**Tracked bomb disposal robot with a manipulator arm**

**Who needs it and why**
- Police and army bomb disposal teams, who want to inspect, grip and carry away a suspect object while the technician stays at a distance.
- It works indoors and out, by radio, in buildings, buses and trains.
- We build 60 a year.

**Goals**
- Carry 2 kg in the gripper at any reach.
- Pick up from the floor 500 mm ahead of the tracks, and reach 1 m above the floor.
- Grip anything from a wire to a pipe of 80 mm.
- Keep hold of the object, with the arm where it is, if power fails.
- Climb and descend building stairs of 180 mm rise and 280 mm going.
- Drive at 1.2 m/s on level ground.
- Show the operator the way ahead, the gripper, and the whole scene from above.

**Limits**
- Width: 450 mm at most, for bus gangways.
- Length: 650 mm at most when manoeuvring on the level, arm not counted.
- Mass: 20 kg ready to run, so that one technician can lift it out of a van.
- Running time: 2 hours on a 24 V rechargeable supply.
- Sealing: IP65, for rain and washing down.

**Must fit**
- The teams' 50 ohm antennas, with N plug and 5/8-24 thread.

**Safety and service**
- A stop button on the robot cuts all drives and holds it on a slope.
- The team can recharge it, change its battery, and exchange a damaged arm with hand tools.

**Cost**
- Middle of the market. Reliability comes before price, but a robot may be lost in use, so nothing exotic without a reason.

**Design reasoning**

**What stairs and payload ask**

Stair nosings lie √(180² + 280²) = 333 mm apart, on a slope of 33 degrees. To rest on two nosings at all times, the robot needs 666 mm of track on the ground. On the level it may be only 650 mm long.

I expect the robot to come out above its 20 kg, so I size the drives for 23 kg plus 2 kg of payload, or 245 N. The slope then asks 245 × sin 33° = 133 N, and I add 31 N for track drag.

**A chassis that grows on stairs**

A fixed track can't meet both lengths, since its contact alone would be longer than 650 mm. So the main tracks stay short, with 355 mm between axles, and a pair of tracked flippers turns about each axle. Laid flat on the ground, they stretch the contact to 775 mm. Standing up, they leave 548 mm, from the front tracks to the guard round the stop button.

The flippers are lifted for turning. With 0.7 of friction, a turn on the short tracks asks 0.7 × 245 × 0.355 / 4 = 15 N m, or 55 N on each track at 276 mm spacing. That is 4.6 N m at a wheel. With all flippers flat the turn would ask 33 N m, or 7.5 to 10 N m at a wheel, depending on how the load is shared between main and flipper belts. That leaves the drive's 9 N m rating little or no margin.

**Two drives on one axis**

The flippers' shaft must pass through the track's axle, so the track motor can't sit on that axis. Each 200 W brushless gearmotor lies 82 mm beside it and drives the hollow axle by a 04C chain. The ratio is 15 × 25/15 = 25:1, which turns 4,000 rpm into 160 rpm. At the belt's pitch radius of 84 mm that is 1.4 m/s.

Stairs ask 164 N × 0.084 m / 2 = 6.9 N m a side, against 9 N m rated and 14 N m peak. At that peak the chain pulls 14 / 0.0253 = 553 N, within the 630 N that the gearhead's shaft bears. One side drives the front axle and the other the rear, which leaves room for the flipper drives beside the idle axles.

**Lifting the robot on its flippers**

If two flippers carry half the weight at their tips, they need 123 N × 0.214 m = 26 N m. One 60 W gearmotor and a 54:1 worm give each pair 35 N m and hold it without current.

Four separate drives would let each flipper move alone. Each drive's motor, wheel and clutch weigh 715 g, so two more would add 1.4 kg before their brackets. I keep one 15 mm shaft of 7075 for each pair. A clutch slips at 50 N m when the robot drops onto a flipper. If one flipper takes all of that, the shaft's flats, counted as a round of 11 mm, see about 190 MPa of shear; 7075 yields in shear near 290 MPa. The corners of flats and keyway see more, so their fatigue life under repeated drops has to be worked out.

**An arm that holds without current**

The forearm is 317 mm long, since 267 mm would reach only about 450 mm ahead of the front flippers' tips when they lie flat. With 335 mm, 317 mm and a gripping point 217 mm beyond the wrist, 2 kg at full stretch asks:

- **Shoulder:** 19.6 N × 0.869 m = 17 N m of its 32 N m. The other 15 N m is the arm's own budget, such as 3 kg centred at 500 mm.
- **Elbow:** 10.5 N m of 16 N m. Forearm and hand, about 1.35 kg centred 310 mm out, ask another 4.1 N m. That leaves 1.4 N m, which the weighed parts must confirm.
- **Wrist:** 4.3 N m of 5.5 N m. The hand's own weight has to fit in the other 1.2 N m; its parts must be weighed too.

Planetary joints would waste less power, but each would need a brake. I use planetary gearmotors into worms with a lead angle of 4.8 degrees. They lose over half the power and lock themselves. The wheels are bought in bronze; the worms are hardened 42CrMo4.

Shoulder, elbow and yaw wheels slip on tolerance rings at 48 N m, before a blow can break teeth. The wrist's slips at 12 N m. From a blow in the arm's own plane, the 20 × 1 forearm tube then sees at most 41 N m at its socket's mouth, or 152 MPa, and the 30 × 1.5 upper tube at most 53 MPa. 6061-T6 yields near 275 MPa.

Yaw gives 12 N m. With the shoulder at its full 32 N m, that turns the arm on side slopes up to 22 degrees. On steeper ground the operator must fold the arm first.

**Fingers for wires and pipes**

An M5 screw pulls a nut that works both fingers. It locks itself, so the grip stays when power fails. At 1,100 N on the nut, each finger presses with 550 × 12.5 / 104 = 66 N. Two rubber pads then hold 2 kg with a friction of only 0.15. The tips are flat for wires, and a V behind them hooks round pipes. Roll is geared 400:1 and has a power-off brake.

**Hull, battery and stop circuit**

Two 6 mm side plates of 6061 carry axles, motors and rollers. Dowelled bars join them and bring their bores into line. Three deck bars take arm and mast loads to the side plates; the arm's box is bolted to two of them, through the 2 mm lid. The track driver boards sit in boxes inside the track loops, where there is free space, and give their heat to the side plates.

The 24 V, 15.6 Ah pack lies low in the middle. It holds 374 Wh, which allows 187 W on average for two hours. The stop button directly feeds the coil of the drives' contactor and both track brakes, so pressing it cuts the drives and drops the brakes.

Three sealed cameras look from the nose, the wrist and a mast with its lens axis at 1,170 mm. That is above the gripping point's highest position, 1,151 mm; from 420 mm, the mast would look down on nothing higher. An N jack takes the antenna.

**Leads through turning joints**

Loose cables along the arm would snag on a door or a wire. They run through the hollow turret, joint shafts and tubes, and twist there. Each gearbox has its own loom with a plug in the tube, so one joint can be changed without rewiring the arm.

**Making sixty a year**

Casting tools won't pay back on so many different housings. Gearboxes, brackets and boxes are milled from 6061, with both worm bearings in one bored seat. Side plates are cut by laser, then pocketed from inside down to 1.5 mm; pocket corners suit a 10 mm cutter. The belly is one folded 5052 sheet. Wheels are turned acetal. The mast's hollow fork is sintered from PA12, since its cable ways would be awkward to mill.

The 120 main and 240 flipper belts are natural rubber on aramid cord, cured on a toothed drum for each size. The cord fixes the length, so carrier rollers and idlers have slots for tension.

**Assembly and service**

Build one side plate, slide in the flipper drives and cross bars, and close with the other plate. Belly, tray, deck bars and lid follow, then wheels and tracks. The arm, wired on its own box, goes on with four M4 screws and one plug. The battery goes in last from below. Chains are tensioned from outside.

**Check against the brief**

- **Payload 2 kg:** motor torques suffice within the arm's mass budget; lifting and tipping to be tested. The front flippers go down for heavy reaches, which moves the support line from 178 to 387 mm ahead of centre. Sideways, the flipper belts, which touch the ground under the axles even when upright, end only 200 mm out, so tipping there must be calculated from the real masses before the test.
- **Reach:** met. The gripping point reaches 1,151 mm high; the floor point 500 mm ahead of the main tracks needs 710 mm of the 869 mm available. With the front flippers flat, the arm still reaches the floor 502 mm ahead of their tips.
- **Grip to 80 mm:** met; the tips open past 100 mm.
- **Hold without power:** met by self-locking gears and the roll brake; to be proved under vibration.
- **Stairs:** contact length and torque met; climbing to be tested.
- **Speed:** met, 1.4 m/s against 1.2 m/s.
- **Views:** met for the way ahead, the gripper and, with the lens 19 mm above the gripping point's highest position, the scene from above. The mast's sway, its foot on the lid and its shadow on the antenna have to be tested.
- **Width:** met, 406 mm over the screw heads, of 450 mm allowed.
- **Length:** met, 548 mm with flippers upright.
- **Mass 20 kg:** missed. I estimate 23 kg, mostly because of the running gear. Lifting it may take two people, or the arm must come off first. At least 3 kg must come out, and I have to work out how much of it the running gear can give. The model that follows has none of that saving yet, and its weight holds up its release.
- **Two hours at 24 V:** to be tested.
- **IP65:** to be tested. Seams, shafts and covers are sealed; the joints of the mast's sintered fork rely on glue.
- **Antenna:** met by a 50 ohm N jack with 5/8-24 thread.
- **Stop button:** met by the circuit; brake hold on a slope to be tested. On the stairs' slope each motor's brake must hold 133 × 0.084 / 2 / 25 = 0.22 N m, which its specification doesn't name yet.
- **Charging and battery change:** met. There is a socket at the tail, but changing the pack means eight screws under the belly.
- **Arm exchange:** met, though the sealant under its box must be renewed.
- **Volume:** 60 a year suits these processes.
- **Cost:** not costed. Parts and machining must be priced against the middle of the market before release.

Two weak spots remain. I estimate the shoulder wheel's flank pressure at 470 MPa, and 519 MPa at the motor's 39 N m peak, against 520 MPa allowed, so it needs an endurance test. And a level arm swung to the rear can hit the mast, so it must stand upright or be folded first. Swung sideways, a level arm can also hit upright flippers, which stand higher than its shoulder. A blow could set off the object in the gripper. So the controller must read the angles of arm, flippers and mast head, and stop whichever drive would bring the arm within 50 mm of mast, antenna or flippers. The model has the sensors for this but not yet the software, which has to be written and tested. It can't allow for an object that sticks out of the gripper; there the operator must keep watch.

design.py (build123d, millimetres) builds the pieces and their assembly, and ends with product, the parts list, where each made piece names the folder of its shop programs. Part 1 of 5:

FILE: design.py
"""Tracked bomb disposal robot with four flippers, a five-axis arm and a camera mast. The front is -x, the left side -y."""

import functools
import math
from collections import defaultdict
from contextlib import contextmanager
from types import SimpleNamespace as Sizes

from build123d import *


# ---------------------------------------------------------------- Pose
FRONT_FLIPPER_UP, REAR_FLIPPER_UP = 27, 13
UPPER_ARM_UP, FOREARM_DOWN, HAND_DOWN, HAND_ROLL, FINGER_OPEN = 31, 4, 65, 20, 9

# ---------------------------------------------------------------- Running gear; a station is a distance from the middle plane
AXLE_X, AXLE_Z = 177.5, 90
WHEEL_R, IDLER_R, WHEEL_TEETH, IDLER_TEETH = 82, 40, 26, 13
CARCASS, CLEAT_H, LUG_H, LUG_W, FLIPPER_LUG_W = 4, 4, 4, 16, 19
CORD_T, CORD_COVER, CORD_RIB = 1, 2, 1
MAIN_Y, MAIN_W, MAIN_LUGS = 138, 50, 61
FLIPPER_Y, FLIPPER_W, FLIPPER_LUGS, FLIPPER_L, FLIPPER_T = 185, 30, 41, 214, 4
WHEEL_RIM, DRIVE_RIM, WHEEL_WEB, DRIVE_WEB, WHEEL_RING_T, WHEEL_PCD, WHEEL_TIGHT = 6.5, 4.5, 3, 6, 2.5, 40, 0.08
HUB_GAP, RIM_GAP = 0.5, 2  # from the flipper plate, which gives 0.8 at the rims in a skid turn
WHEEL_HOLES, WHEEL_HOLE_D, WHEEL_DISH = ((60, 16), (37, 8)), 16, (22, 73, 1)
WINDOW_X, WINDOW_L, WINDOW_W, SLIT_Y, SLIT_L, SLIT_W = 136, 34, 23, 24, 15, 4
GUIDE_FROM, GUIDE_TO, GUIDE_H, GUIDE_W, GUIDE_LEGS, GUIDE_SCREWS, GUIDE_SCREW_V, PLATE_EDGE = 40, 186, 18, 25, 16, (75, 155), 12.5, 7.5
ROAD_R, ROAD_PITCH, ROAD_COUNT = 13.5, 31, 7
CARRIER_R, CARRIER_X, CARRIER_Y, CARRIER_Z = 18, 86, 116, 166
TENSIONER_W, TENSIONER_TAIL, TENSIONER_T, TENSIONER_SCREW_Z, TENSIONER_DOWN, TENSIONER_UP = 18, 11, 4, (124, 137), 8, 16
ROLLER_BORE, ROLLER_BOLT, ROLLER_PILOT, ROLLER_SHIM, ROLLER_PLAY, ROLLER_TIGHT, ROLLER_NECK = 8, 40, 4, 1, 0.5, 0.06, 16
BEAM_L, BEAM_Y, BEAM_TOP, BEAM_RAIL, BEAM_SCREW_X, BEAM_SCREW_Z = 200, 115, 50, 16, (-88, -56, 56, 88), 56
HOLDER_Y, HOLDER_END, HOLDER_PCD, HOLDER_SPIGOT, BEARING_GAP = 104, 130, 51, 42, 7
AXLE_END, AXLE_HEX, AXLE_SPIGOT, AXLE_SEAT_Y, SPROCKET_Y = 166, 22, 30, 135, 93
SEAL_CONE = (1, 1.3)  # a shaft's lead-in to a lip seal: less in diameter, and length
SHAFT_D, SHAFT_FLATS, HUB_Y, HUB_PCD, IDLER_BEARING_Y = 15, 11, 167.1, 35, 190
HUB_CAP_BOSS, HUB_CAP_LAND, HUB_CAP_RELIEF = 20, 15, 0.5  # only the land bears, on the inner ring
CHAIN_PITCH, CHAIN_LINKS, SPROCKET_T, SPROCKET_TIP, SPROCKET_LEAD_IN, MOTOR_TEETH, AXLE_TEETH = 6.35, 46, 2.8, 1.4, 1.7, 15, 25  # ISO 606 04C
TRACK_UNIT = Sizes(gearhead=(52, 65), motor=(60, 48), brake=(40, 27), pilot=32, pcd=40, screw=5, shaft=12, shaft_l=20, key=4, keyway=7.8)
TRACK_MOTOR_Y, MOTOR_HUB_D, MOTOR_HUB_L, MOTOR_HUB_SCREW = 85, 22, 11.5, 7.5
MOUNT_T, MOUNT_BOSS, MOUNT_FOOT, MOUNT_RING, MOUNT_RING_DEPTH, CHAIN_SLACKEN, CHAIN_TAKE_UP = 5, 19, 8, 13, 0.75, 0.5, 3
MOUNT_SCREWS, MOUNT_FEET = [(-24, -17), (-24, 17)], [(10, -28), (10, 28)]

# ---------------------------------------------------------------- Hull
HULL_X, HULL_Y, BELLY_Z, DECK_Z = 255, 108, 46, 176
PLATE_T, BELLY_T, LID_T, COVER_SHEET = 6, 1.5, 2, 2
GASKET_T, GASKET_GAP, FOAM_T, FOAM_GAP = 1.5, 1.2, 2, 1.4  # free and squeezed
CHIN_X, CHIN_ANGLE, BEND_R = 207, 50, 3
BAR_W, BAR_H, BAR_SCREW_Y, END_SCREW_Y = 10, 12, (-78, -26, 26, 78), 52
DECK_BAR_X, DECK_BAR_W, DECK_BAR_H, DECK_SCREW_Y, BAR_DOWEL_DOWN, BAR_SCREW_DOWN = (-164, 0, 164), 8, 16, 46, 3, 8.7
DECK_BAR_HOLES = (7, 20, 33, 59, 72, 85)
FUSE_HATCH_X, FUSE_HATCH_L, FUSE_HATCH_W, FUSE_HATCH_LAP = 67, 106, 110, 11
LID_SCREW_X, BELLY_SCREW_X, END_SCREW_Z = range(-225, 226, 50), (-190, -130, -72, 0, 72, 130, 190), 130
BOX_L, BOX_H, BOX_DEPTH, BOX_Z, BOX_WALL, BOX_BEVEL = 84, 82, 50, 91.2, 2, 1.2
PANEL_Z, TAIL_PARTS = 135, {"Main switch": -66, "Stop button": -22, "Charge socket": 22, "Vent": 66}
GUARD_W, GUARD_H, GUARD_OUT, GUARD_T, GUARD_CORNER = 40, 30, 25, 2, 8
BATTERY_L, BATTERY_W, BATTERY_H, BATTERY_PLAY, BATTERY_PLUG = 116, 136, 70, 1, (36, -53, 28)
PAD_T, PAD_GAP, SEAT_T, STRAP_W, STRAP_T, STRAP_SLOT = 3, 2, 8, 20, 1.2, (21, 4)
HATCH_L, HATCH_W, HATCH_T, HATCH_FLOOR, HATCH_RIM, HATCH_RAMP, HATCH_EDGE, OPENING_R = 154, 174, 4, 1.5, 10, 2, 6, 10
HATCH_FOAM_T, HATCH_FOAM_W = 4, 7
TRAY_FROM, TRAY_TO, TRAY_T, TRAY_W, TRAY_LEG, TRAY_LEG_L, TRAY_BEND, PILLAR_Y = -110, 134, 1.5, 124, 9, 100, 75, 50
TRAY_CORNER, TRAY_WINDOWS = 8, [(-102, -68, -32, 32), (68, 126, -20, 20), (72, 126, 38, 55), (72, 126, -55, -38)]
BOARD_T, BOARD_LIFT, POST_H = 1.6, 3, 7
MAIN_BOARD = Sizes(l=120, w=70, holes=[(x, y) for x in (-56, 56) for y in (-31, 31)], fuse=(46, -7),
                   plugs={"battery": (36, -28), "contactor": (36.5, 21), "charge": (36.5, 9), "switch": (25, -14), "stop": (24, 2), "coil": (24, 12), "radio": (-54, 0),
                          **{name + kind: (x, s * 29.5) for s, names in ((1, ("right track", "flippers", "hand")), (-1, ("left track", "arm", "mast")))
                             for kind, xs in (("", (13, 1, -10)), (" bus", (-21, -30, -37))) for name, x in zip(names, xs)}})
TRACK_BOARD = Sizes(l=64, w=62, holes=[(x, y) for x in (-28, 28) for y in (-27, 27)],
                    plugs={"in": (-17, -26), "motor": (-2, -26), "sensors": (15, -26), "bus": (28, 13)})
JOINT_BOARD = Sizes(l=84, w=26, holes=[(-38.5, 0), (38.5, 0)],
                    plugs={"in": (-29.5, 8.3), "bus": (-21.1, 9.6), "brake": (37.8, 9.6),
                           **{f"{kind} {axis}": (x + 17.6 * k, y) for k, axis in enumerate("abc") for kind, x, y in (("motor", -13.3, 9.1), ("sensor", -4.5, 9.6))}})
TRACK_BOARD_Z, HEAT_PAD, HEAT_PAD_AT = 86, (46, 18, 3.5), (-2, -11)
SIDE_WAY_L, SIDE_WAY_H, SIDE_WAY_Z, LID_WAY_D = 36, 11, 124, 10
MAIN_BOARD_AT, TRAY_BOARD_Y, RADIO_AT, CONTACTOR_AT = (34, 0), 51, (-85, 0), (115, 0)
RADIO_SCREW_Y, CONTACTOR_SCREW_Y = 42, 27
D_SUB = Sizes(flange=(12.5, 39.1, 1), screws=33.3, shell=(7.9, 24.7, 6), rear=(10.7, 27.5, 5))  # IEC 60807-3, shell A
ARM_PLUG_X, ARM_SOCKET_H, ARM_PLUG_H, ARM_OPENING = -43, 20, 18, (-160, -10, -48.5, 38)

# ---------------------------------------------------------------- Worm drives
BIG_MOTOR = Sizes(pilot=10, pcd=17, screw=2.5, hex=5, shaft=14, flange=30, flange_t=6, on="Motor flange")
SMALL_MOTOR = Sizes(pilot=6, pcd=10.5, screw=1.6, hex=3, shaft=10, flange=20, flange_t=5, on="Small flange")
PAN_MOTOR = Sizes(**{**vars(SMALL_MOTOR), "flange": 16, "on": "Pan flange"})
JOINT_SET = Sizes(module=1.5, teeth=30, centres=31.5, face=12, worm=18, thread=22, span=16, bearing="7900", cap=24, motor=BIG_MOTOR, ring=(28, 30, 10), slips=48)
WRIST_SET = Sizes(module=0.8, teeth=38, centres=20, face=8, worm=9.6, thread=14, span=11, bearing="719-6", cap=17, motor=SMALL_MOTOR, ring=(18, 20, 6), slips=12)
YAW_SET = Sizes(**{**vars(JOINT_SET), "module": 1.25, "teeth": 36, "centres": 30, "worm": 15, "span": 23, "screws": [(x, z) for x in (-18, 18) for z in (-10, 10)]})
FLIPPER_SET = Sizes(**{**vars(YAW_SET), "teeth": 54, "centres": 41.25, "screws": [(x, z) for x in (-26, 26) for z in (-10, 10)]})
BRACKET_HALF, BRACKET_UNDER, BRACKET_PAD_Y, BRACKET_DOWELS = 17.5, 14, 8, [(-9, 12), (9, 12)]
BRACKET_LEG_Y, BRACKET_LEG_T, BRACKET_LEG_W = -19, 8.5, 35

# ---------------------------------------------------------------- Arm
YAW_X, SHOULDER_Z, UPPER_ARM_L, FOREARM_L = -116, 282, 335, 317
ARM_BOX_FROM, ARM_BOX_TO, ARM_BOX_HALF, ARM_BOX_TOP, ARM_BOX_WALL = -170, 10, 52, 212, 2.5
YAW_D, YAW_RIM, YAW_TOP, YAW_PCD, YAW_BOARD_AT = 72, 225, 234, 62, (-37, 22)
YAW_SEAL, YAW_WASHER, YAW_NUT = (35, 42, 4), (25, 35, 2), (17, 28, 5)
YAW_FOOT_GAP = 0.2  # under the yaw housing, so that its screws squeeze the bearing's split outer ring
PEDESTAL_D, PEDESTAL_W, PEDESTAL_HALF, PEDESTAL_FACE, PEDESTAL_ROUND = 46, 36, 14, 17, 4
JOINT = Sizes(name="Joint", gears=JOINT_SET, r=31, half=17.5, tube=30, wall=1.5, socket=57, front="6804", back="6903", lip=27, hex=17.5, bore=12, land=22, seal=28,
              flange=35, flange_t=6, pcd=27, screw=4, pilot=16, cap_d=32, cap_h=8, way=6.5, way_y=-10.6, way_angle=38, way_slope=11, pocket_r=17, notch=11, cable_r=12.3)
WRIST = Sizes(name="Wrist", gears=WRIST_SET, r=22, half=14, tube=20, wall=1, socket=50, front="6802", back="6801", lip=19.4, hex=13, bore=8.5, land=17, seal=22,
              flange=28, flange_t=5, pcd=21.5, screw=3, pilot=11, cap_d=23, cap_h=5, way=5, way_y=-8.6, way_angle=33, way_slope=13, pocket_r=11.5, notch=7, cable_r=8.5)
COVER_ANGLES, COVER_T, DOME_H, DOME_WALL = (15, 165, 240, 300), 3, 8, 2
CABLE_ANGLE, CABLE_POCKET, WORM_RELIEF, SEAL_WEB, FLANGE_GAP = 45, 5, 3, 0.8, 0.8
LOOM_D, LOOM_L, LOOM_SPIGOT, COLLAR_T, UPPER_LOOM_X, FOREARM_LOOM_X = 12, 11, (9, 4), 8, 191, 197
LUG_L, LUG_HALF, KEEL_H, KEEL_L, PEG_IN = 14, 6.5, 6.5, 24, 19
ROOT_HALF, ROOT_FLOOR, ROOT_L = 12.5, 32, 60
HAND_BACK, HAND_FRONT, HAND_HALF, HAND_HIGH, HAND_WALL = -95, 32, 20, 27, 2.5
EYE_FROM, EYE_TO, EYE_TOP, EYE_Z, EYE_ROUND = -26, 12, 48, 37, 11
FLUTE_Y, FLUTE_FROM, FLUTE_TO, FLUTE_W, FLUTE_DEPTH = (-10, 5), -90, -15, 3.4, 0.8
HAND_COVER_SCREWS = [(x, s * z) for x, z in ((-91.5, 23.5), (17, 20)) for s in (-1, 1)]
BULKHEAD_X, ROLL_BEARING_X, ROLL_SPACER, ROLL_CAP_T, ROLL_CAP_PCD, ROLL_CAP_ANGLE, ROLL_WINDOW, ROLL_SLOT, HAND_BOARD_AT = -16, 13.5, 3, 4, 41, 48, 5.6, 7, (-40.5, -2.5)
PALM_X, PALM_T, PALM_HALF, PALM_PCD, PALM_ANGLES, GRIP_MOTOR_X, CLEVIS_X, CLEVIS_WALL, CLEVIS_HALF = 42, 3.5, 13, 28, (60, 120, 240, 300), 73, 91, 3, 7
PIVOT_X, PIVOT_Z, PIVOT_R, FINGER_L, FINGER_SWING, FINGER_PAD_T = 113, 12.5, 6, 116, 27, 2
JAW_W, JAW_T, JAW_FLANK, JAW_ANGLES, JAW_TIP, TOOL_X = 30, 3.5, 18, (30, 10), 6, 104
FINGER_HOLES = ((20, 5, 9), (37, 9, 15), (57, 11, 18), (77, 12, 16), (94, 11, 10))

# ---------------------------------------------------------------- Mast and antenna
MAST_X, MAST_D, MAST_WALL, MAST_FOOT_H, MAST_FOOT_PCD = 150, 16, 1.5, 18, 24
FORK_Z, FORK_LEG, FORK_LEG_D, KNOB_Z, KNOB_D = 1032, 12, 18, 1115, 18
HEAD_Z, HEAD_TOP, HEAD_FRONT, HEAD_BACK, HEAD_HALF, NECK_D = 1100, 1127, 25, 23, 11.5, 20
HEAD_SOCKET, PAN_MOTOR_Z, PAN_RIM, PAN_RIM_BORE, PAN_COLLAR, PAN_SEAL, POST_SOCKET, POST_HALF, MAST_PLATE_T = 8, 1117.5, 0.5, 14, 5, (8, 14, 4), 13, 8, 3
TILT_X, TILT_Z, TILT_SCREW_Y = 21, 1170, -4
CASE_FRONT, CASE_BACK, CASE_W, CASE_H, CASE_GAP, CASE_WALL, CASE_WAY_X, BEZEL_T, BEZEL_BROW = -25, 32, 48, 41, 13, 2.5, 21, 9, 3
TILT_PLATE_T, TILT_PLATE_SCREW_Z, MAST_PLATE = 3, 15, (36, 76, -8.5)
GLAND_D, GLAND_Z, GLAND_COAX, GLAND_LEAD, GLAND_SENSOR = 9, 1116, -2.4, 0, 2.4
ANTENNA_X, ANTENNA_BASE, ANTENNA_BASE_H, ANTENNA_NECK_H, ANTENNA_TOP, ANTENNA_SCREW_Y = 238, 34, 64, 23, 561, 12

# ---------------------------------------------------------------- Standards
PITCH = {1.6: 0.35, 2.5: 0.45, 3: 0.5, 4: 0.7, 5: 0.8, 6: 1}
CLEAR = {1.6: 1.8, 2.5: 2.9, 3: 3.4, 4: 4.5, 5: 5.5}
CAP_HEAD = {1.6: 3, 2.5: 4.5, 3: 5.5, 4: 7, 5: 8.5}
KEY = {1.6: 1.5, 2.5: 2, 3: 2.5, 4: 3, 5: 4}
CLINCH_HOLE, STUD_HOLE = 4.2, 4  # for M3 self-clinching nuts and standoffs, and M4 studs
SUNK_HEAD = 2.24  # ISO 10642, times the thread
JOURNAL_TIGHT, PLATE_TIGHT = 0.01, 0.04  # ISO 286: m5 to n5 in a bearing's bore; r6 in an H7 seat
BEARINGS = {"719-6": (6, 15, 5), "688": (8, 16, 5), "6801": (12, 21, 5), "6802": (15, 24, 5), "6902": (15, 28, 7), "6903": (17, 30, 7), "6804": (20, 32, 7), "6805": (25, 37, 7),
            "7900": (10, 22, 6), "6000": (10, 26, 8), "RB3010": (30, 55, 10)}
THRUST_BEARING = (6, 12, 4.5)  # F6-12M
CIRCLIPS = {12: (11.5, 1, 3.3), 17: (16.2, 1, 3.8), 20: (19, 1.2, 4), 22: (21, 1.2, 4.2), 25: (23.9, 1.2, 4.4)}  # DIN 471: groove, thickness and lug
N_THREAD = (15.875, 25.4 / 24)  # N connector, 5/8-24 UNEF

ALU, ALU_HARD, ALU_SHEET, ACETAL = "aluminium 6061-T6", "aluminium 7075-T6", "aluminium 5052-H32", "acetal (POM)"
STEEL, STAINLESS, BRONZE = "alloy steel 42CrMo4", "stainless steel 303", "phosphor bronze"  # the steel comes quenched and tempered
BLACK, HARD_BLACK = "black anodised", "black hard anodised"  # hard where a seal or pin runs
BLACK_PLASTIC, RUBBER, FOAM = "#202024 plastic", "black rubber", "black foam"

# ---------------------------------------------------------------- Sizes that follow
X, Y, Z = Vector(1, 0, 0), Vector(0, 1, 0), Vector(0, 0, 1)
LOW = (Align.CENTER, Align.CENTER, Align.MIN)
HIGH = (Align.CENTER, Align.CENTER, Align.MAX)
INNER_Y, INNER_X, FLOOR_Z = HULL_Y - PLATE_T, HULL_X - BELLY_T, BELLY_Z + BELLY_T
LID_Z = DECK_Z - LID_T
RIM_Z, RIM_Y, BAR_X = LID_Z - GASKET_GAP, HULL_Y - PLATE_T / 2, INNER_X - BAR_W / 2
CHIN_Z = BELLY_Z + (HULL_X - CHIN_X) * math.tan(math.radians(CHIN_ANGLE))
BATTERY_Z = FLOOR_Z + PAD_GAP
TRAY_Z = BATTERY_Z + BATTERY_H + PAD_GAP
OPENING_L, OPENING_W, BOX_RIM = BATTERY_L + 2 * BATTERY_PLAY, BATTERY_W + 2 * BATTERY_PLAY, BOX_DEPTH - COVER_SHEET - FOAM_GAP
PLATE_Y = FLIPPER_Y - FLIPPER_T / 2
HALF_WHEEL, FLIPPER_POCKET = FLIPPER_W / 2 - FLIPPER_T / 2 - HUB_GAP, (FLIPPER_LUG_W - FLIPPER_T) / 2 + 0.5 - RIM_GAP
ROAD_Z = CLEAT_H + CARCASS + ROAD_R
SHAFT_BEARING_Y = (AXLE_SEAT_Y, AXLE_END - 2 * BEARINGS["6802"][2])
CLUTCH_Y = INNER_Y - BRACKET_HALF
YAW_Z = ARM_BOX_TOP - PLATE_T - BRACKET_HALF
ROLL_FRONT_X = ROLL_BEARING_X + 2 * BEARINGS["6804"][2] + ROLL_SPACER
THRUST_X = CLEVIS_X - CLEVIS_WALL
PAN_BEARING_Z = [PAN_MOTOR_Z + SMALL_MOTOR.flange_t + PAN_RIM + k * (BEARINGS["688"][2] + PAN_COLLAR) for k in (0, 1)]
PAN_SEAL_Z = PAN_BEARING_Z[1] + BEARINGS["688"][2] + 1.5
NECK_TOP = PAN_SEAL_Z + PAN_SEAL[2] + 1
POST_Z = NECK_TOP + 0.5


def sin(angle):
    return math.sin(math.radians(angle))


def cos(angle):
    return math.cos(math.radians(angle))


def tan(angle):
    return math.tan(math.radians(angle))


def polar(r, angle):
    return Vector(r * cos(angle), r * sin(angle))


def circle_of(pcd, count, z=0, start=0):
    return [polar(pcd / 2, start + 360 * k / count) + Z * z for k in range(count)]


def at(point=(0, 0, 0), z=Z, x=None):
    """The place at point whose own z, and x, lie along the given directions."""
    return Plane(point, x_dir=x, z_dir=z).location


def across(y):
    """A sketch plane for a side view (x, z), at y; it extrudes toward -y."""
    return Plane.XZ.offset(-y)


def along(x):
    """A sketch plane for an end view (y, z), at x; it extrudes toward +x."""
    return Plane.YZ.offset(x)


class Loop:
    """The pitch line of a belt or chain round wheels (x, y, radius), counterclockwise from the first straight."""

    def __init__(self, wheels, teeth, start=0):
        self.wheels, self.teeth, self.start, self.runs, self.length = wheels, teeth, start, [], 0
        pairs = list(zip(wheels, wheels[1:] + wheels[:1]))
        self.normals = [math.degrees(math.atan2(b[1] - a[1], b[0] - a[0]) - math.acos((a[2] - b[2]) / math.dist(a[:2], b[:2]))) for a, b in pairs]
        for (a, b), normal, following in zip(pairs, self.normals, self.normals[1:] + self.normals[:1]):
            straight, wrap = math.sqrt(math.dist(a[:2], b[:2]) ** 2 - (a[2] - b[2]) ** 2), (following - normal) % 360
            self.runs.append((self.length, straight, wrap, normal, a, b))
            self.length += straight + b[2] * math.radians(wrap)

    def places(self):
        """One for each tooth, with x pointing out of the loop."""
        out = []
        for k in range(self.teeth):
            s = (self.start + k * self.length / self.teeth) % self.length
            begin, straight, _, normal, a, b = [run for run in self.runs if run[0] <= s][-1]
            turn = math.degrees(max(s - begin - straight, 0) / b[2])
            point = Vector(b[:2]) + polar(b[2], normal + turn) + polar(min(s - begin - straight, 0), normal + 90)
            out.append(Pos(point) * Rot(0, 0, normal + turn))
        return out

    def tooth_angle(self, wheel):
        """Where a tooth lies on that wheel, near the middle of its wrap."""
        begin, straight, wrap, normal, _, b = self.runs[wheel - 1]
        pitch, middle = self.length / self.teeth, begin + straight + b[2] * math.radians(wrap) / 2
        return normal + wrap / 2 + math.degrees(((self.start - middle + pitch / 2) % pitch - pitch / 2) / b[2])

    def face(self, offset):
        with BuildSketch() as face:
            with BuildLine():
                for _, _, wrap, normal, a, b in self.runs:
                    Line(*(Vector(w[:2]) + polar(w[2] + offset, normal) for w in (a, b)))
                    CenterArc(b[:2], b[2] + offset, normal, wrap)
            make_face()
        return face.sketch


TOOTH = 360 / WHEEL_TEETH
WHEEL_PITCH_R, IDLER_PITCH_R = WHEEL_R + CARCASS / 2, IDLER_R + CARCASS / 2
MAIN_LOOP = Loop([(-AXLE_X, 0, WHEEL_PITCH_R), (AXLE_X, 0, WHEEL_PITCH_R), *[(x, CARRIER_Z - AXLE_Z, CARRIER_R + CARCASS / 2) for x in (CARRIER_X, -CARRIER_X)]], MAIN_LUGS)
FLIPPER_LOOP = Loop([(0, 0, WHEEL_PITCH_R), (FLIPPER_L, 0, IDLER_PITCH_R)], FLIPPER_LUGS)
FLIPPER_ANGLE = {-1: 180 - FRONT_FLIPPER_UP, 1: REAR_FLIPPER_UP}
FLIPPER_TAPER = FLIPPER_LOOP.normals[0] + 90
# The belts lie so that their lugs sit in the pockets of all wheels.
LUG_LEAD = (MAIN_LOOP.tooth_angle(0) - MAIN_LOOP.tooth_angle(1) - FLIPPER_ANGLE[-1] + FLIPPER_ANGLE[1]) % TOOTH / 2
FLIPPER_LOOP.start = math.radians(LUG_LEAD - FLIPPER_LOOP.tooth_angle(0)) * WHEEL_PITCH_R
MAIN_LOOP.start = math.radians((FLIPPER_ANGLE[-1] + LUG_LEAD - MAIN_LOOP.tooth_angle(0)) % TOOTH) * WHEEL_PITCH_R
MOTOR_R, SPROCKET_R = (teeth * CHAIN_PITCH / math.tau for teeth in (MOTOR_TEETH, AXLE_TEETH))  # the chain's mean line
MOTOR_PITCH_R, SPROCKET_PITCH_R = (CHAIN_PITCH / 2 / sin(180 / teeth) for teeth in (MOTOR_TEETH, AXLE_TEETH))  # ISO 606
FREE_CHAIN = CHAIN_PITCH * (CHAIN_LINKS - (MOTOR_TEETH + AXLE_TEETH) / 2)
CHAIN_CENTRES = (FREE_CHAIN + math.sqrt(FREE_CHAIN**2 - 8 * (SPROCKET_R - MOTOR_R) ** 2)) / 4
CHAIN_LOOP = Loop([(-CHAIN_CENTRES, 0, MOTOR_R), (0, 0, SPROCKET_R)], CHAIN_LINKS)
MOTOR_X = AXLE_X - CHAIN_CENTRES

for gears in (JOINT_SET, WRIST_SET, YAW_SET, FLIPPER_SET):
    gears.journal, gears.seat, gears.width = BEARINGS[gears.bearing]
    gears.lead = math.pi * gears.module
    gears.backlash, gears.groove = 0.06 * gears.module, gears.lead / 2 + (0.04 - 2.5 * tan(20)) * gears.module
    gears.tip_r = gears.module * (gears.teeth / 2 + 1.5)
    gears.stack = gears.span + gears.width
    gears.mouth, gears.floor = -gears.stack - 5, gears.stack + 3
    gears.motor_x = gears.floor + gears.motor.flange_t
for joint in (JOINT, WRIST):
    joint.inner = joint.gears.face / 2 + 1
    joint.plate_d = 2 * math.ceil(joint.gears.tip_r * 4 + 4.5) / 4
    joint.cover_r = (joint.r + joint.plate_d / 2) / 2
    joint.out = joint.half + FLANGE_GAP + joint.flange_t
    joint.seal_y = joint.inner + BEARINGS[joint.front][2] + SEAL_WEB
    joint.back_face = -joint.inner - BEARINGS[joint.back][2]
    joint.skirt = joint.half - joint.inner - PLATE_T

# Screw places, each list in the frame of the piece that it goes through first
LID_SCREWS = [(x, s * RIM_Y) for s in (-1, 1) for x in LID_SCREW_X] + [(e * BAR_X, y) for e in (-1, 1) for y in BAR_SCREW_Y]
BELLY_SCREWS = [(x, s * RIM_Y) for s in (-1, 1) for x in BELLY_SCREW_X]
END_SCREWS = [(s * y, z) for y, z in ((RIM_Y, END_SCREW_Z), (END_SCREW_Y, RIM_Z - BAR_H / 2)) for s in (-1, 1)]
PILLARS = [(e * (BATTERY_L / 2 + 5.5), s * PILLAR_Y) for e in (-1, 1) for s in (-1, 1)]
HATCH_SCREWS = [(e * (HATCH_L / 2 - HATCH_EDGE), s * (HATCH_W / 2 - HATCH_EDGE)) for e in (-1, 0, 1) for s in (-1, 0, 1) if e or s]
BOX_SCREWS = [(e * (BOX_L / 2 - 4.5), s * (BOX_H / 2 - 4.5)) for e in (-1, 1) for s in (-1, 1)]
STRAP_X = [e * (BATTERY_L + STRAP_T) / 2 for e in (-1, 1)]
ROAD_X = [ROAD_PITCH * (k - (ROAD_COUNT - 1) / 2) for k in range(ROAD_COUNT)]
DECK_SCREWS = [(x, s * DECK_SCREW_Y) for x in DECK_BAR_X for s in (-1, 1)]
ARM_BOX_SCREWS, BAR_ENDS = DECK_SCREWS[:4], (-BAR_X, *DECK_BAR_X, BAR_X)
FUSE_HATCH_SCREWS = [(e * (FUSE_HATCH_L - FUSE_HATCH_LAP) / 2, s * (FUSE_HATCH_W - FUSE_HATCH_LAP) / 2) for e in (-1, 0, 1) for s in (-1, 0, 1) if e or s]
MAST_SCREWS = circle_of(MAST_FOOT_PCD, 3, start=60)
TENSIONER_SCREWS = [(e * CARRIER_X, z) for e in (-1, 1) for z in TENSIONER_SCREW_Z]
BEZEL_SCREWS = [(s * (CASE_W / 2 - 3), e * (CASE_H / 2 - 3)) for s in (-1, 1) for e in (-1, 1)]
TRAY_STANDOFFS = [(cx + x, cy + y) for (cx, cy), board in ((MAIN_BOARD_AT, MAIN_BOARD), ((0, TRAY_BOARD_Y), JOINT_BOARD), ((0, -TRAY_BOARD_Y), JOINT_BOARD)) for x, y in board.holes]
TRAY_NUTS = [(x, y + s * half) for (x, y), half in ((RADIO_AT, RADIO_SCREW_Y), (CONTACTOR_AT, CONTACTOR_SCREW_Y)) for s in (-1, 1)]
ARM_SOCKET_POSTS = [(ARM_PLUG_X, s * D_SUB.screws / 2) for s in (-1, 1)]
GUIDE_PLACES = [flip * Pos(polar(WHEEL_R, FLIPPER_TAPER - 90)) * Rot(0, 0, FLIPPER_TAPER) for flip in (Rot(0, 0, 0), Rot(180, 0, 0))]


# ================================================================ Features

PIECES, MAKERS, _holes = {}, {}, []


def piece(name, **entry):
    """Enters a piece in the parts list. Its shape is built once, and carries its hole table."""

    def enter(function):
        @functools.cache
        @functools.wraps(function)
        def make():
            _holes.append([])
            part = function()
            part.holes = _holes.pop()
            return part

        PIECES[name], MAKERS[name] = entry, make
        return make

    return enter


def made(name, material=ALU, finish=BLACK, **more):
    return piece(name, folder=name.lower().replace(" ", "_"), material=material, finish=finish, **more)


def bought(name, sold_as, grams, finish="steel", **more):
    return piece(name, bought=sold_as, grams=grams, finish=finish, **more)


def half_section(*corners):
    """The outline of a turned piece through (diameter, z) or (diameter, z, chamfer)."""
    points, outline = [Vector(c[0] / 2, c[1]) for c in corners], []
    for k, (corner, point) in enumerate(zip(corners, points)):
        beside = (points[k - 1], points[(k + 1) % len(points)])
        outline += [point + (p - point).normalized() * corner[2] for p in beside] if corner[2:] else [point]
    with BuildSketch(Plane.XZ) as section:
        Polygon(*outline, align=None)
    return section.sketch


def holes(points, way, d, depth, kind="drill", sink=0, blind=False, **more):
    """Holes that open toward way, with a 90 degree countersink of diameter sink. kind: drill, flat (bottom), ream, seat or tap."""
    with Locations(*[at(point, way) for point in points]):
        Cylinder(d / 2, depth, align=HIGH, mode=Mode.SUBTRACT)
        if sink:
            Cone(d / 2, sink / 2, (sink - d) / 2, align=HIGH, mode=Mode.SUBTRACT)
    _holes[-1] += [Sizes(kind=kind, at=Vector(point), way=way, d=d, depth=depth, sink=sink, blind=blind, **more) for point in points]


def tap_drill(d, pitch):
    return round(d - pitch, 2) if d < 14 else round(2 * (d - pitch)) / 2


def tapped(points, way, d, depth, blind=True, pitch=None):
    """Threads; a blind one is drilled two pitches deeper."""
    pitch = pitch or PITCH[d]
    holes(points, way, d, depth, "tap", blind=blind, pitch=pitch)
    if blind:
        with Locations(*[at(point, way) for point in points]):
            Cylinder(tap_drill(d, pitch) / 2, depth + 2 * pitch, align=HIGH, mode=Mode.SUBTRACT)


def countersunk(points, way, screw, depth):
    holes(points, way, CLEAR[screw], depth, sink=SUNK_HEAD * screw)


def counterbored(points, way, screw, depth, recess):
    holes(points, way, CLEAR[screw], depth)
    holes(points, way, round(CAP_HEAD[screw] + 0.1 * screw + 0.1, 1), recess, "flat", blind=True)


def seat(point, way, d, depth, blind=True):
    """A bored H7 seat with its lead-in."""
    holes([point], way, d, depth, "seat", sink=d + 0.8, blind=blind)


def threaded(d, pitch, tip, end):
    """An outside thread about Z."""
    _holes[-1].append(Sizes(kind="thread", at=Z * tip, way=Z if tip > end else -Z, d=d, depth=abs(tip - end), pitch=pitch))


def hexagon(flats, z):
    with BuildSketch(Plane.XY.offset(z)) as sketch:
        RegularPolygon(flats / 2, 6, major_radius=False)
    return sketch.sketch


def broached(flats, low, high):
    extrude(hexagon(flats, low), high - low, mode=Mode.SUBTRACT)
    _holes[-1].append(Sizes(kind="broach", flats=flats, low=low, high=high))


def milled_hexagon(flats, low, high):
    with BuildSketch(Plane.XY.offset(low)) as waste:
        Circle(flats)
        RegularPolygon(flats / 2, 6, major_radius=False, mode=Mode.SUBTRACT)
    extrude(waste.sketch, high - low, mode=Mode.SUBTRACT)


def clip_groove(d, face, way):
    """Corners of a DIN 471 groove that begins at face and lies toward way, in rising z."""
    groove = CIRCLIPS[d][0]
    low, high = sorted((face, face + way * 1.3))
    return [(d, low), (groove, low), (groove, high), (d, high)]


def seal_cone(d, start):
    """Corners of the cone that opens a seal's lip onto its land, in rising z."""
    return [(d - SEAL_CONE[0], start), (d, start + SEAL_CONE[1])]


def windows(corner, *spans):
    """Rounded rectangles (x0, x1, y0, y1)."""
    with BuildSketch() as sketch:
        for x0, x1, y0, y1 in spans:
            with Locations(((x0 + x1) / 2, (y0 + y1) / 2)):
                RectangleRounded(x1 - x0, y1 - y0, corner)
    return sketch.sketch


def ring(outside, inside, height, edge=0):
    with BuildPart() as part:
        revolve(half_section(*[(d, z, edge) if edge else (d, z) for d, z in ((inside, 0), (outside, 0), (outside, height), (inside, height))]), Axis.Z)
    return part.part


def corners_at(sketch, test):
    return sketch.vertices().filter_by(lambda v: test(v.X, v.Y))


# ================================================================ Hull


def hull_outline(inset, top, plane):
    """The hull seen from the side, inset from the outer skin."""
    shift = inset * tan(CHIN_ANGLE / 2), inset * tan(45 - CHIN_ANGLE / 2)
    half = [(CHIN_X - shift[0], BELLY_Z + inset), (HULL_X - inset, CHIN_Z + shift[1]), (HULL_X - inset, top)]
    with BuildSketch(plane) as outline:
        Polygon(*half, *[(-x, z) for x, z in reversed(half)], align=None)
        fillet(corners_at(outline, lambda x, z: z < top - 1), BEND_R + BELLY_T - inset)
    return outline.sketch


@made("Side plate")
def make_side_plate():
    """The right plate; turned half round, it is the left one. Its inner face lies at y = 0."""
    def outside(points):
        return [(x, PLATE_T, z) for x, z in points]

    def behind_bracket(points):
        return outside((x - AXLE_X, AXLE_Z + FLIPPER_SET.centres + z) for x, z in points)

    with BuildPart() as plate:
        extrude(hull_outline(BELLY_T, RIM_Z, across(PLATE_T)), PLATE_T)
        with BuildSketch(across(0)):  # lightening pockets
            add(windows(8.5, (-145, -44, 53, 167), (-40, 57, 64, 108), (-40, 40, 134, 156), (44, 80, 119, 167), (92, 153, 123, 167), (157, 241, 121, 167), (210, 243, 98, 117), (-243, -210, 112, 167)))
            add(windows(20, (79, 145, 69, 111)))  # the motor sprocket's hub turns in this one
            with Locations((-CARRIER_X, sum(TENSIONER_SCREW_Z) / 2)):
                SlotCenterToCenter(TENSIONER_SCREW_Z[1] - TENSIONER_SCREW_Z[0], 12, rotation=90, mode=Mode.SUBTRACT)
            with Locations(*[(x, RIM_Z) for x in LID_SCREW_X], *[(x, FLOOR_Z) for x in BELLY_SCREW_X]):
                SlotOverall(24, 7, rotation=90, mode=Mode.SUBTRACT)
            with Locations(*[(x, RIM_Z) for x in DECK_BAR_X], *[(x, FLOOR_Z) for x in BEAM_SCREW_X]):
                SlotOverall(29, 11, rotation=90, mode=Mode.SUBTRACT)
            for amount in (-5.2, 5.2):
                offset(amount=amount)
        extrude(amount=-(PLATE_T - 1.5), mode=Mode.SUBTRACT)
        with BuildSketch(across(PLATE_T)):  # passes the track's leads with their plugs
            with Locations((0, SIDE_WAY_Z)):
                SlotOverall(SIDE_WAY_L, SIDE_WAY_H)
        extrude(amount=PLATE_T, mode=Mode.SUBTRACT)
        with BuildSketch(across(PLATE_T)):  # the chain is tensioned from outside, between the box and the wheel
            with Locations(*[(MOTOR_X + x + (CHAIN_SLACKEN - CHAIN_TAKE_UP) / 2, AXLE_Z + z) for x, z in MOUNT_SCREWS]):
                SlotCenterToCenter(CHAIN_SLACKEN + CHAIN_TAKE_UP, CLEAR[5])
        extrude(amount=PLATE_T, mode=Mode.SUBTRACT)
        for x in (-AXLE_X, AXLE_X):
            seat((x, PLATE_T, AXLE_Z), Y, HOLDER_SPIGOT, HULL_Y - HOLDER_Y)
            holes([(x, PLATE_T, AXLE_Z)], Y, 35, PLATE_T, "milled")
            tapped(outside((x + p.X, AXLE_Z + p.Y) for p in circle_of(HOLDER_PCD, 4, start=45)), Y, 4, PLATE_T, blind=False)
        countersunk(behind_bracket(FLIPPER_SET.screws), Y, 4, PLATE_T)
        countersunk(outside((x, RIM_Z - BAR_SCREW_DOWN) for x in BAR_ENDS), Y, 3, PLATE_T)
        holes(behind_bracket(BRACKET_DOWELS) + outside((x, RIM_Z - BAR_DOWEL_DOWN) for x in BAR_ENDS), Y, 3, PLATE_T, "ream")
        tapped(outside([(x, BEAM_SCREW_Z) for x in BEAM_SCREW_X] + TENSIONER_SCREWS), Y, 5, PLATE_T, blind=False)
        tapped(outside((x, TRACK_BOARD_Z + z) for x, z in TRACK_BOARD.holes), Y, 3, PLATE_T, blind=False)
        holes(outside((x, BOX_Z + z) for x, z in BOX_SCREWS), Y, CLEAR[3], PLATE_T)
        tapped([(x, PLATE_T / 2, RIM_Z) for x in LID_SCREW_X], Z, 3, 8)
        tapped([(x, PLATE_T / 2, FLOOR_Z) for x in BELLY_SCREW_X], -Z, 3, 7.5)
        for e in (-1, 1):
            tapped([(e * INNER_X, PLATE_T / 2, END_SCREW_Z)], X * e, 3, 7.5)
    return plate.part


@made("Belly", ALU_SHEET)
def make_belly():
    with BuildPart() as belly:
        extrude(hull_outline(0, RIM_Z, across(HULL_Y)), 2 * HULL_Y)
        extrude(hull_outline(BELLY_T, RIM_Z + 1, across(HULL_Y)), 2 * HULL_Y, mode=Mode.SUBTRACT)
        holes([(x, y, BELLY_Z) for x, y in BELLY_SCREWS], -Z, 3.2, BELLY_T)
        holes([(x, y, BELLY_Z) for x, y in PILLARS], -Z, STUD_HOLE, BELLY_T)
        with BuildSketch(Plane.XY.offset(BELLY_Z)):  # the battery's opening
            RectangleRounded(OPENING_L, OPENING_W, OPENING_R)
        extrude(amount=BELLY_T, mode=Mode.SUBTRACT)
        holes([(x, y, BELLY_Z) for x, y in HATCH_SCREWS], -Z, CLINCH_HOLE, BELLY_T)
        for e, panel in ((-1, [0]), (1, TAIL_PARTS.values())):
            holes([(e * HULL_X, y, z) for y, z in END_SCREWS], X * e, CLEAR[3], BELLY_T)
            holes([(e * HULL_X, y, PANEL_Z) for y in panel], X * e, 16.2, BELLY_T)
    return belly.part


@made("Stop guard", ALU_SHEET)
def make_stop_guard():
    """Two wings that stand out past the stop button; the button clamps it to the tail."""
    with BuildPart() as guard:
        with BuildSketch(along(-GUARD_H / 2)) as section:
            Rectangle(GUARD_W, GUARD_OUT, align=(Align.CENTER, Align.MIN))
            fillet(corners_at(section, lambda y, z: z < 1), 2 * GUARD_T)
            with Locations((0, GUARD_T + GUARD_OUT)):
                RectangleRounded(GUARD_W - 2 * GUARD_T, 2 * GUARD_OUT, GUARD_T, mode=Mode.SUBTRACT)
        extrude(amount=GUARD_H)
        fillet(guard.edges().filter_by(Axis.Y).group_by(Axis.Z)[-1], GUARD_CORNER)
        holes([(0, 0, GUARD_T)], Z, 16.2, GUARD_T)
    return guard.part


@made("Hatch")
def make_hatch():
    """Its rim lies on the belly and limits the gasket's squeeze. The edge is a ramp and the screws are sunk, so that it slides over a stair; z = 0 is its outer face."""
    with BuildPart() as hatch:
        with BuildSketch():
            RectangleRounded(HATCH_L, HATCH_W, HATCH_EDGE)
        extrude(amount=HATCH_T)
        chamfer(hatch.faces().sort_by(Axis.Z)[0].edges(), HATCH_RAMP)
        with BuildSketch(Plane.XY.offset(HATCH_FLOOR)):
            RectangleRounded(HATCH_L - 2 * HATCH_RIM, HATCH_W - 2 * HATCH_RIM, OPENING_R + HATCH_FOAM_W)
        extrude(amount=HATCH_T, mode=Mode.SUBTRACT)
        countersunk(HATCH_SCREWS, -Z, 3, HATCH_T)
    return hatch.part


@made("Hatch gasket", "foam", FOAM)
def make_hatch_gasket():
    """Closed-cell EPDM sponge inside the screws; squeezed from 4 to 2.5, it asks 30 N of each."""
    with BuildPart() as gasket:
        with BuildSketch():
            RectangleRounded(OPENING_L + 2 * HATCH_FOAM_W, OPENING_W + 2 * HATCH_FOAM_W, OPENING_R + HATCH_FOAM_W)
            RectangleRounded(OPENING_L, OPENING_W, OPENING_R, mode=Mode.SUBTRACT)
        extrude(amount=HATCH_FOAM_T)
    return gasket.part


def bar_ends(rim):
    """A dowel and a screw for each side plate, whose rim lies at z = rim."""
    for s in (-1, 1):
        holes([(0, s * INNER_Y, rim - BAR_DOWEL_DOWN)], Y * s, 3, 6.5, "ream", sink=3.6, blind=True)
        tapped([(0, s * INNER_Y, rim - BAR_SCREW_DOWN)], Y * s, 3, 7.5)


@made("Cross bar")
def make_cross_bar():
    with BuildPart() as bar:
        Box(BAR_W, 2 * INNER_Y, BAR_H)
        tapped([(0, y, BAR_H / 2) for y in BAR_SCREW_Y], Z, 3, 8)
        tapped([(BAR_W / 2, y, 0) for y, z in END_SCREWS if z > END_SCREW_Z], X, 3, BAR_W, blind=False)
        bar_ends(BAR_H / 2)
    return bar.part


@made("Deck bar", finish="aluminium")
def make_deck_bar():
    """Takes the arm's or the mast's load to the side plates; the lid lies on it."""
    with BuildPart() as bar:
        Box(DECK_BAR_W, 2 * INNER_Y, DECK_BAR_H)
        tapped([(0, s * DECK_SCREW_Y, DECK_BAR_H / 2) for s in (-1, 1)], Z, 4, 12.5)
        bar_ends(DECK_BAR_H / 2 - GASKET_GAP)
        holes([(DECK_BAR_W / 2, s * y, 0) for s in (-1, 1) for y in DECK_BAR_HOLES], X, DECK_BAR_H / 2, DECK_BAR_W)
    return bar.part


@made("Lid gasket", "rubber EPDM", RUBBER)
def make_lid_gasket():
    with BuildPart() as gasket:
        with BuildSketch():
            RectangleRounded(2 * HULL_X, 2 * HULL_Y, 2)
            RectangleRounded(2 * (INNER_X - BAR_W), 2 * INNER_Y, 4, mode=Mode.SUBTRACT)
        extrude(amount=GASKET_T)
        holes([(x, y, GASKET_T) for x, y in LID_SCREWS], Z, 3.2, GASKET_T)
    return gasket.part


def fuse_opening():
    return RectangleRounded(FUSE_HATCH_L - 2 * FUSE_HATCH_LAP, FUSE_HATCH_W - 2 * FUSE_HATCH_LAP, 4, mode=Mode.PRIVATE)


@made("Lid")
def make_lid():
    with BuildPart() as lid:
        with BuildSketch():
            RectangleRounded(2 * HULL_X, 2 * HULL_Y, 2)
            add(windows(8, ARM_OPENING), mode=Mode.SUBTRACT)  # under the arm's box and over its socket
            add(Pos(FUSE_HATCH_X, 0) * fuse_opening(), mode=Mode.SUBTRACT)
        extrude(amount=LID_T)
        holes([(x, y, LID_T) for x, y in LID_SCREWS], Z, 3.2, LID_T)
        holes([(x, y, LID_T) for x, y in DECK_SCREWS + [(ANTENNA_X, s * ANTENNA_SCREW_Y) for s in (-1, 1)]], Z, CLEAR[4], LID_T)
        holes([(FUSE_HATCH_X + x, y, LID_T) for x, y in FUSE_HATCH_SCREWS], Z, CLINCH_HOLE, LID_T)
        holes([p + (MAST_X, 0, LID_T) for p in MAST_SCREWS], Z, CLEAR[3], LID_T)
        holes([(x, 0, LID_T) for x in (MAST_X, ANTENNA_X)], Z, LID_WAY_D, LID_T)
    return lid.part


def fuse_sheet(thickness, window):
    with BuildPart() as sheet:
        with BuildSketch():
            RectangleRounded(FUSE_HATCH_L, FUSE_HATCH_W, FUSE_HATCH_LAP / 2)
            if window:
                add(fuse_opening(), mode=Mode.SUBTRACT)
        extrude(amount=thickness)
        holes([(x, y, thickness) for x, y in FUSE_HATCH_SCREWS], Z, 3.2, thickness)
    return sheet.part


@made("Fuse hatch")
def make_fuse_hatch():
    """Lies over the fuses and the main board's plugs, between the arm and the mast."""
    return fuse_sheet(COVER_SHEET, False)


@made("Fuse gasket", "rubber EPDM", RUBBER)
def make_fuse_gasket():
    return fuse_sheet(GASKET_T, True)


@made("Tray", ALU_SHEET, "aluminium")
def make_tray():
    """Its flanges flare, and lead the battery in from the belly's opening; they end short of the track motors."""
    inside, outside = Vector(OPENING_W / 2, 0), Vector(OPENING_W / 2 + TRAY_T * tan(TRAY_BEND / 2), TRAY_T)
    tip = inside + polar(TRAY_LEG, -TRAY_BEND)
    half = [inside, tip, tip + polar(TRAY_T, 90 - TRAY_BEND), outside]
    with BuildPart() as tray:
        with BuildSketch(along(-TRAY_LEG_L / 2)) as section:
            Polygon(*half, *[(-p.X, p.Y) for p in reversed(half)], align=None)
            fillet(corners_at(section, lambda y, z: abs(z) < 0.01), TRAY_T)
            fillet(corners_at(section, lambda y, z: z > TRAY_T - 0.01), 2 * TRAY_T)
        extrude(amount=TRAY_LEG_L)
        extrude(windows(TRAY_CORNER, (TRAY_FROM, TRAY_TO, -TRAY_W / 2, TRAY_W / 2)), TRAY_T)
        with BuildSketch():
            with Locations(*[(x, 0) for x in STRAP_X]):
                SlotCenterToCenter(*STRAP_SLOT, rotation=90)
            add(windows(TRAY_CORNER, *TRAY_WINDOWS))
        extrude(amount=TRAY_T, mode=Mode.SUBTRACT)
        holes([(x, y, TRAY_T) for x, y in PILLARS], Z, CLEAR[4], TRAY_T)
        holes([(x, y, TRAY_T) for x, y in TRAY_STANDOFFS + TRAY_NUTS + ARM_SOCKET_POSTS], Z, CLINCH_HOLE, TRAY_T)
    return tray.part


def battery_foam(thickness):
    with BuildPart() as pad:
        with BuildSketch():
            RectangleRounded(BATTERY_L - 16, BATTERY_W - 60, 5)
        extrude(amount=thickness)
    return pad.part


@made("Battery pad", "foam", FOAM)
def make_battery_pad():
    return battery_foam(PAD_T)


@made("Battery seat", "foam", FOAM)
def make_battery_seat():
    return battery_foam(SEAT_T)


@made("Side box")
def make_side_box():
    """The wall round a track's driver board; z = 0 lies on the side plate."""
    with BuildPart() as box:
        with BuildSketch():
            RectangleRounded(BOX_L, BOX_H, 4)
        extrude(amount=BOX_RIM)
        with BuildSketch() as room:
            Rectangle(BOX_L - 2 * BOX_WALL, BOX_H - 2 * BOX_WALL)
            with Locations(*[(x * 1.04, y * 1.04) for x, y in BOX_SCREWS]):
                Circle(5.5, mode=Mode.SUBTRACT)
            fillet(room.vertices(), 5.5)
        extrude(amount=BOX_RIM, mode=Mode.SUBTRACT)
        tapped([(x, y, 0) for x, y in BOX_SCREWS], -Z, 3, 7.5)
        tapped([(x, y, BOX_RIM) for x, y in BOX_SCREWS], Z, 3, 7.5)
    return box.part


def side_sheet(thickness, bevel=0):
    with BuildPart() as sheet:
        with BuildSketch():
            RectangleRounded(BOX_L, BOX_H, 4)
        extrude(amount=thickness)
        if bevel:
            chamfer(sheet.faces().sort_by(Axis.Z)[-1].edges(), bevel)
        holes([(x, y, thickness) for x, y in BOX_SCREWS], Z, 3.2, thickness)
    return sheet.part


@made("Side cover")
def make_side_cover():
    return side_sheet(COVER_SHEET, BOX_BEVEL)


@made("Side gasket", "foam", FOAM)
def make_side_gasket():
    return side_sheet(FOAM_T)

def roller_seats(points, way, depth):
    """Each roller's axle stands in a pilot, which takes its bending; the thread begins at the points."""
    tapped(points, way, 6, depth, blind=False)
    for point in points:
        seat(Vector(point) + way * ROLLER_PILOT, way, ROLLER_BORE, ROLLER_PILOT)


@made("Track beam")
def make_track_beam():
    """Carries the road wheels on its rail. Its inner face lies at y = 0."""
    leg, ledge, low = BEAM_Y - HULL_Y, MAIN_Y + MAIN_W / 2 - 3 - HULL_Y, ROAD_Z - BEAM_RAIL / 2
    with BuildPart() as beam:
        with BuildSketch(across(leg)) as side:
            with Locations((0, low)):
                Rectangle(BEAM_L, BEAM_TOP - low, align=(Align.CENTER, Align.MIN))
            fillet(corners_at(side, lambda x, z: z < ROAD_Z), 6)
            with Locations(*[(e * sum(BEAM_SCREW_X[2:]) / 2, BEAM_SCREW_Z - 3) for e in (-1, 1)]):
                RectangleRounded(BEAM_SCREW_X[3] - BEAM_SCREW_X[2] + 14, 18, 2.9)
            fillet(corners_at(side, lambda x, z: abs(z - BEAM_TOP) < 0.01 and abs(x) < BEAM_L / 2 - 1), 3.2)
        extrude(amount=leg)
        with Locations((0, 4, low + BEAM_RAIL)):
            Box(BEAM_L, leg, BEAM_TOP - low - BEAM_RAIL - 2, align=(Align.CENTER, Align.MIN, Align.MIN), mode=Mode.SUBTRACT)
        with Locations((0, 0, BEAM_TOP)):
            Box(BEAM_L, ledge, 2, align=(Align.CENTER, Align.MIN, Align.MAX))
        with BuildSketch(across(leg + ROLLER_PILOT)):
            with Locations((0, ROAD_Z)):
                RectangleRounded(BEAM_L, BEAM_RAIL, 6)
        extrude(amount=ROLLER_PILOT)
        with BuildSketch(across(0)):  # lightening pockets
            with Locations(*[(x + ROAD_PITCH / 2, ROAD_Z) for x in ROAD_X[:-1]]):
                RectangleRounded(ROAD_PITCH - 13, BEAM_RAIL - 5, 3.2)
        extrude(amount=2 - leg - ROLLER_PILOT, mode=Mode.SUBTRACT)
        extrude(Pos(0, 0, BEAM_TOP) * windows(8.5, (4 - BOX_L / 2, BOX_L / 2 - 4, leg + 4, ledge - 6)), -2, mode=Mode.SUBTRACT)  # drains the gap under the side box
        roller_seats([(x, leg, ROAD_Z) for x in ROAD_X], Y, leg)
        holes([(x, 0, BEAM_SCREW_Z) for x in BEAM_SCREW_X], -Y, CLEAR[5], leg)
    return beam.part


@made("Tensioner")
def make_tensioner():
    """Carries a carrier roller at the origin, and slides on the side plate along y. Lifting a track's two takes up 7 mm of belt; lowering them gives 1.5."""
    low, high = TENSIONER_SCREW_Z[0] - TENSIONER_UP - CARRIER_Z, TENSIONER_SCREW_Z[1] + TENSIONER_DOWN - CARRIER_Z
    floor, relief = CARRIER_Y - HULL_Y, 0.6
    with BuildPart() as slide:
        with BuildSketch():
            add(Loop([(0, 0, TENSIONER_W / 2), (0, low, TENSIONER_TAIL / 2)], 0).face(0))
            with Locations((0, (low + high) / 2)):
                SlotCenterToCenter(high - low, CLEAR[5], rotation=90, mode=Mode.SUBTRACT)
        extrude(amount=TENSIONER_T)
        Cylinder(TENSIONER_W / 2 - 0.5, floor + ROLLER_PILOT, align=LOW)
        Box(TENSIONER_W, 24, relief, align=LOW, mode=Mode.SUBTRACT)  # passes the lid's edge
        roller_seats([(0, 0, floor)], Z, floor - relief)
    return slide.part


# ================================================================ Axles and track drive


@made("Bearing holder")
def make_bearing_holder():
    """Holds two 6805 bearings and a seal; z = 0 is its spigot's face."""
    height, stack, flange = HOLDER_END - HOLDER_Y, 2 * BEARINGS["6805"][2] + BEARING_GAP, HULL_Y - HOLDER_Y
    with BuildPart() as holder:
        revolve(half_section((37, 0, 0.4), (HOLDER_SPIGOT - 0.03, 0, 0.4), (HOLDER_SPIGOT - 0.03, flange), (60, flange), (60, 8, 0.5), (43, 8), (43, height, 1),
                             (30, height), (30, height - 1), (35, height - 1), (35, stack, 0.3), (37, stack)), Axis.Z)
        holes(circle_of(HOLDER_PCD, 4, 8, 45), Z, CLEAR[4], 4)
    return holder.part


@made("Bearing spacer", finish="aluminium")
def make_bearing_spacer():
    return ring(36.9, 33, BEARING_GAP)


def axle(driven):
    """A hollow wheel shaft, whose outer end holds two 6802 bearings and a seal for the flipper shaft; z = 0 is the inner 6805's face."""
    shoulder, flange, end, floor = 2 * BEARINGS["6805"][2] + BEARING_GAP, MAIN_Y - WHEEL_WEB - HOLDER_Y, AXLE_END - HOLDER_Y, AXLE_SEAT_Y - HOLDER_Y
    clip, land = (SPROCKET_Y - HOLDER_Y, AXLE_HEX) if driven else (0, 25)
    step = [(land, clip + 0.2), (25, clip + 0.2, 0.8)] if driven else []  # the circlip's groove lies in a round land, ahead of the hexagon
    bore, seat_d = land - 5, BEARINGS["6802"][1]
    with BuildPart() as shaft:
        revolve(half_section((bore, clip - 3, 0.4), (land, clip - 3, 0.5), *clip_groove(land, clip, -1), *step, (25, shoulder), *seal_cone(28, shoulder), (28, flange - 4.5), (48, flange - 4.5, 0.4), (48, flange, 0.4),
                             (AXLE_SPIGOT, flange), (AXLE_SPIGOT, end, 0.5), (seat_d, end, 0.4), (seat_d, floor), (seat_d - 3, floor), (seat_d - 3, floor - 1), (bore, floor - 3)), Axis.Z)
        if driven:
            milled_hexagon(AXLE_HEX, clip + 0.2, 0.2)
        tapped(circle_of(WHEEL_PCD, 4, flange), Z, 4, 4.5, blind=False)
    return shaft.part


@made("Drive axle", ALU_HARD, HARD_BLACK)
def make_drive_axle():
    return axle(True)


@made("Idle axle", ALU_HARD, HARD_BLACK)
def make_idle_axle():
    return axle(False)


@made("Shaft spacer", finish="aluminium")
def make_shaft_spacer():
    _, outside, width = BEARINGS["6802"]
    return ring(outside - 0.1, outside - 3, SHAFT_BEARING_Y[1] - SHAFT_BEARING_Y[0] - width)


@made("Motor mount", finish="aluminium")
def make_motor_mount():
    """The gearhead bears on z = 0. Two screws from outside draw the bosses to the side plate, where an O-ring in each seals the slot."""
    unit, height = TRACK_UNIT, INNER_Y - TRACK_MOTOR_Y
    posts = [(*MOUNT_FEET[1], MOUNT_FOOT / 2), (*MOUNT_SCREWS[1], MOUNT_BOSS / 2), (*MOUNT_SCREWS[0], MOUNT_BOSS / 2), (*MOUNT_FEET[0], MOUNT_FOOT / 2)]
    with BuildPart() as mount:
        extrude(Loop([*[(x, y, r + 0.5) for x, y, r in posts], (unit.pcd / 2, 0, 8)], 0).face(0), MOUNT_T)
        for x, y, r in posts:
            with Locations((x, y)):
                Cylinder(r, height, align=LOW)
        seat((0, 0, 0), -Z, unit.pilot, 2)
        holes([(0, 0, MOUNT_T)], Z, 26, MOUNT_T, "milled")
        countersunk(circle_of(unit.pcd, 4, MOUNT_T), Z, unit.screw, MOUNT_T)
        holes([(x, y, height) for x, y in MOUNT_SCREWS], Z, MOUNT_RING + 2, MOUNT_RING_DEPTH, "milled")
        tapped([(x, y, height - MOUNT_RING_DEPTH) for x, y in MOUNT_SCREWS], Z, 5, 11)
    return mount.part


def sprocket_teeth(count, radius):
    with BuildSketch() as gaps:
        with PolarLocations(radius, count):
            Circle(1.75)
            lips = [polar(1.75, s * 118) for s in (1, -1)]
            Polygon(lips[0], lips[1], lips[1] + polar(4, -28), lips[0] + polar(4, 28), align=None)
    extrude(gaps.sketch, SPROCKET_T, mode=Mode.SUBTRACT)


@made("Axle sprocket", "steel C45", "blackened steel")
def make_axle_sprocket():
    length, tip = HOLDER_Y - SPROCKET_Y, round(2 * (SPROCKET_PITCH_R + SPROCKET_TIP), 1)
    with BuildPart() as sprocket:
        revolve(half_section((AXLE_HEX, 0), (tip, 0), (tip, SPROCKET_T), (28.5, SPROCKET_T), (28.5, length, 0.3), (AXLE_HEX, length, SPROCKET_LEAD_IN)), Axis.Z)
        sprocket_teeth(AXLE_TEETH, SPROCKET_PITCH_R)
        broached(AXLE_HEX + 0.05, 0, length)
    return sprocket.part


@made("Motor sprocket", "steel C45", "blackened steel")
def make_motor_sprocket():
    tip, unit = round(2 * (MOTOR_PITCH_R + SPROCKET_TIP), 1), TRACK_UNIT
    with BuildPart() as sprocket:
        revolve(half_section((0, 0), (tip, 0), (tip, SPROCKET_T), (MOTOR_HUB_D, SPROCKET_T), (MOTOR_HUB_D, MOTOR_HUB_L, 0.5), (0, MOTOR_HUB_L)), Axis.Z)
        sprocket_teeth(MOTOR_TEETH, MOTOR_PITCH_R)
        holes([(0, 0, 0)], -Z, unit.shaft, MOTOR_HUB_L, "ream", sink=unit.shaft + 0.8)
        Box(unit.keyway, unit.key, MOTOR_HUB_L, align=(Align.MIN, Align.CENTER, Align.MIN), mode=Mode.SUBTRACT)  # DIN 6885 keyway 4
        tapped([(-MOTOR_HUB_D / 2, 0, MOTOR_HUB_SCREW)], -X, 4, 6, blind=False)
    return sprocket.part


# ================================================================ Wheels and tracks


def lug_pockets(radius, count, z, depth, into=LUG_H + 0.6):
    with BuildSketch(Plane.XY.offset(z)) as pockets:
        with PolarLocations(radius, count):
            RectangleRounded(2 * into, 9.4, 2.6)
    extrude(pockets.sketch, depth, mode=Mode.SUBTRACT)


def main_wheel_web(thickness):
    holes(circle_of(WHEEL_PCD, 4), -Z, CLEAR[4], thickness)
    holes(circle_of(108, 8), -Z, 34, thickness, "milled")
    holes(circle_of(134, 8, start=22.5), -Z, 10, thickness)
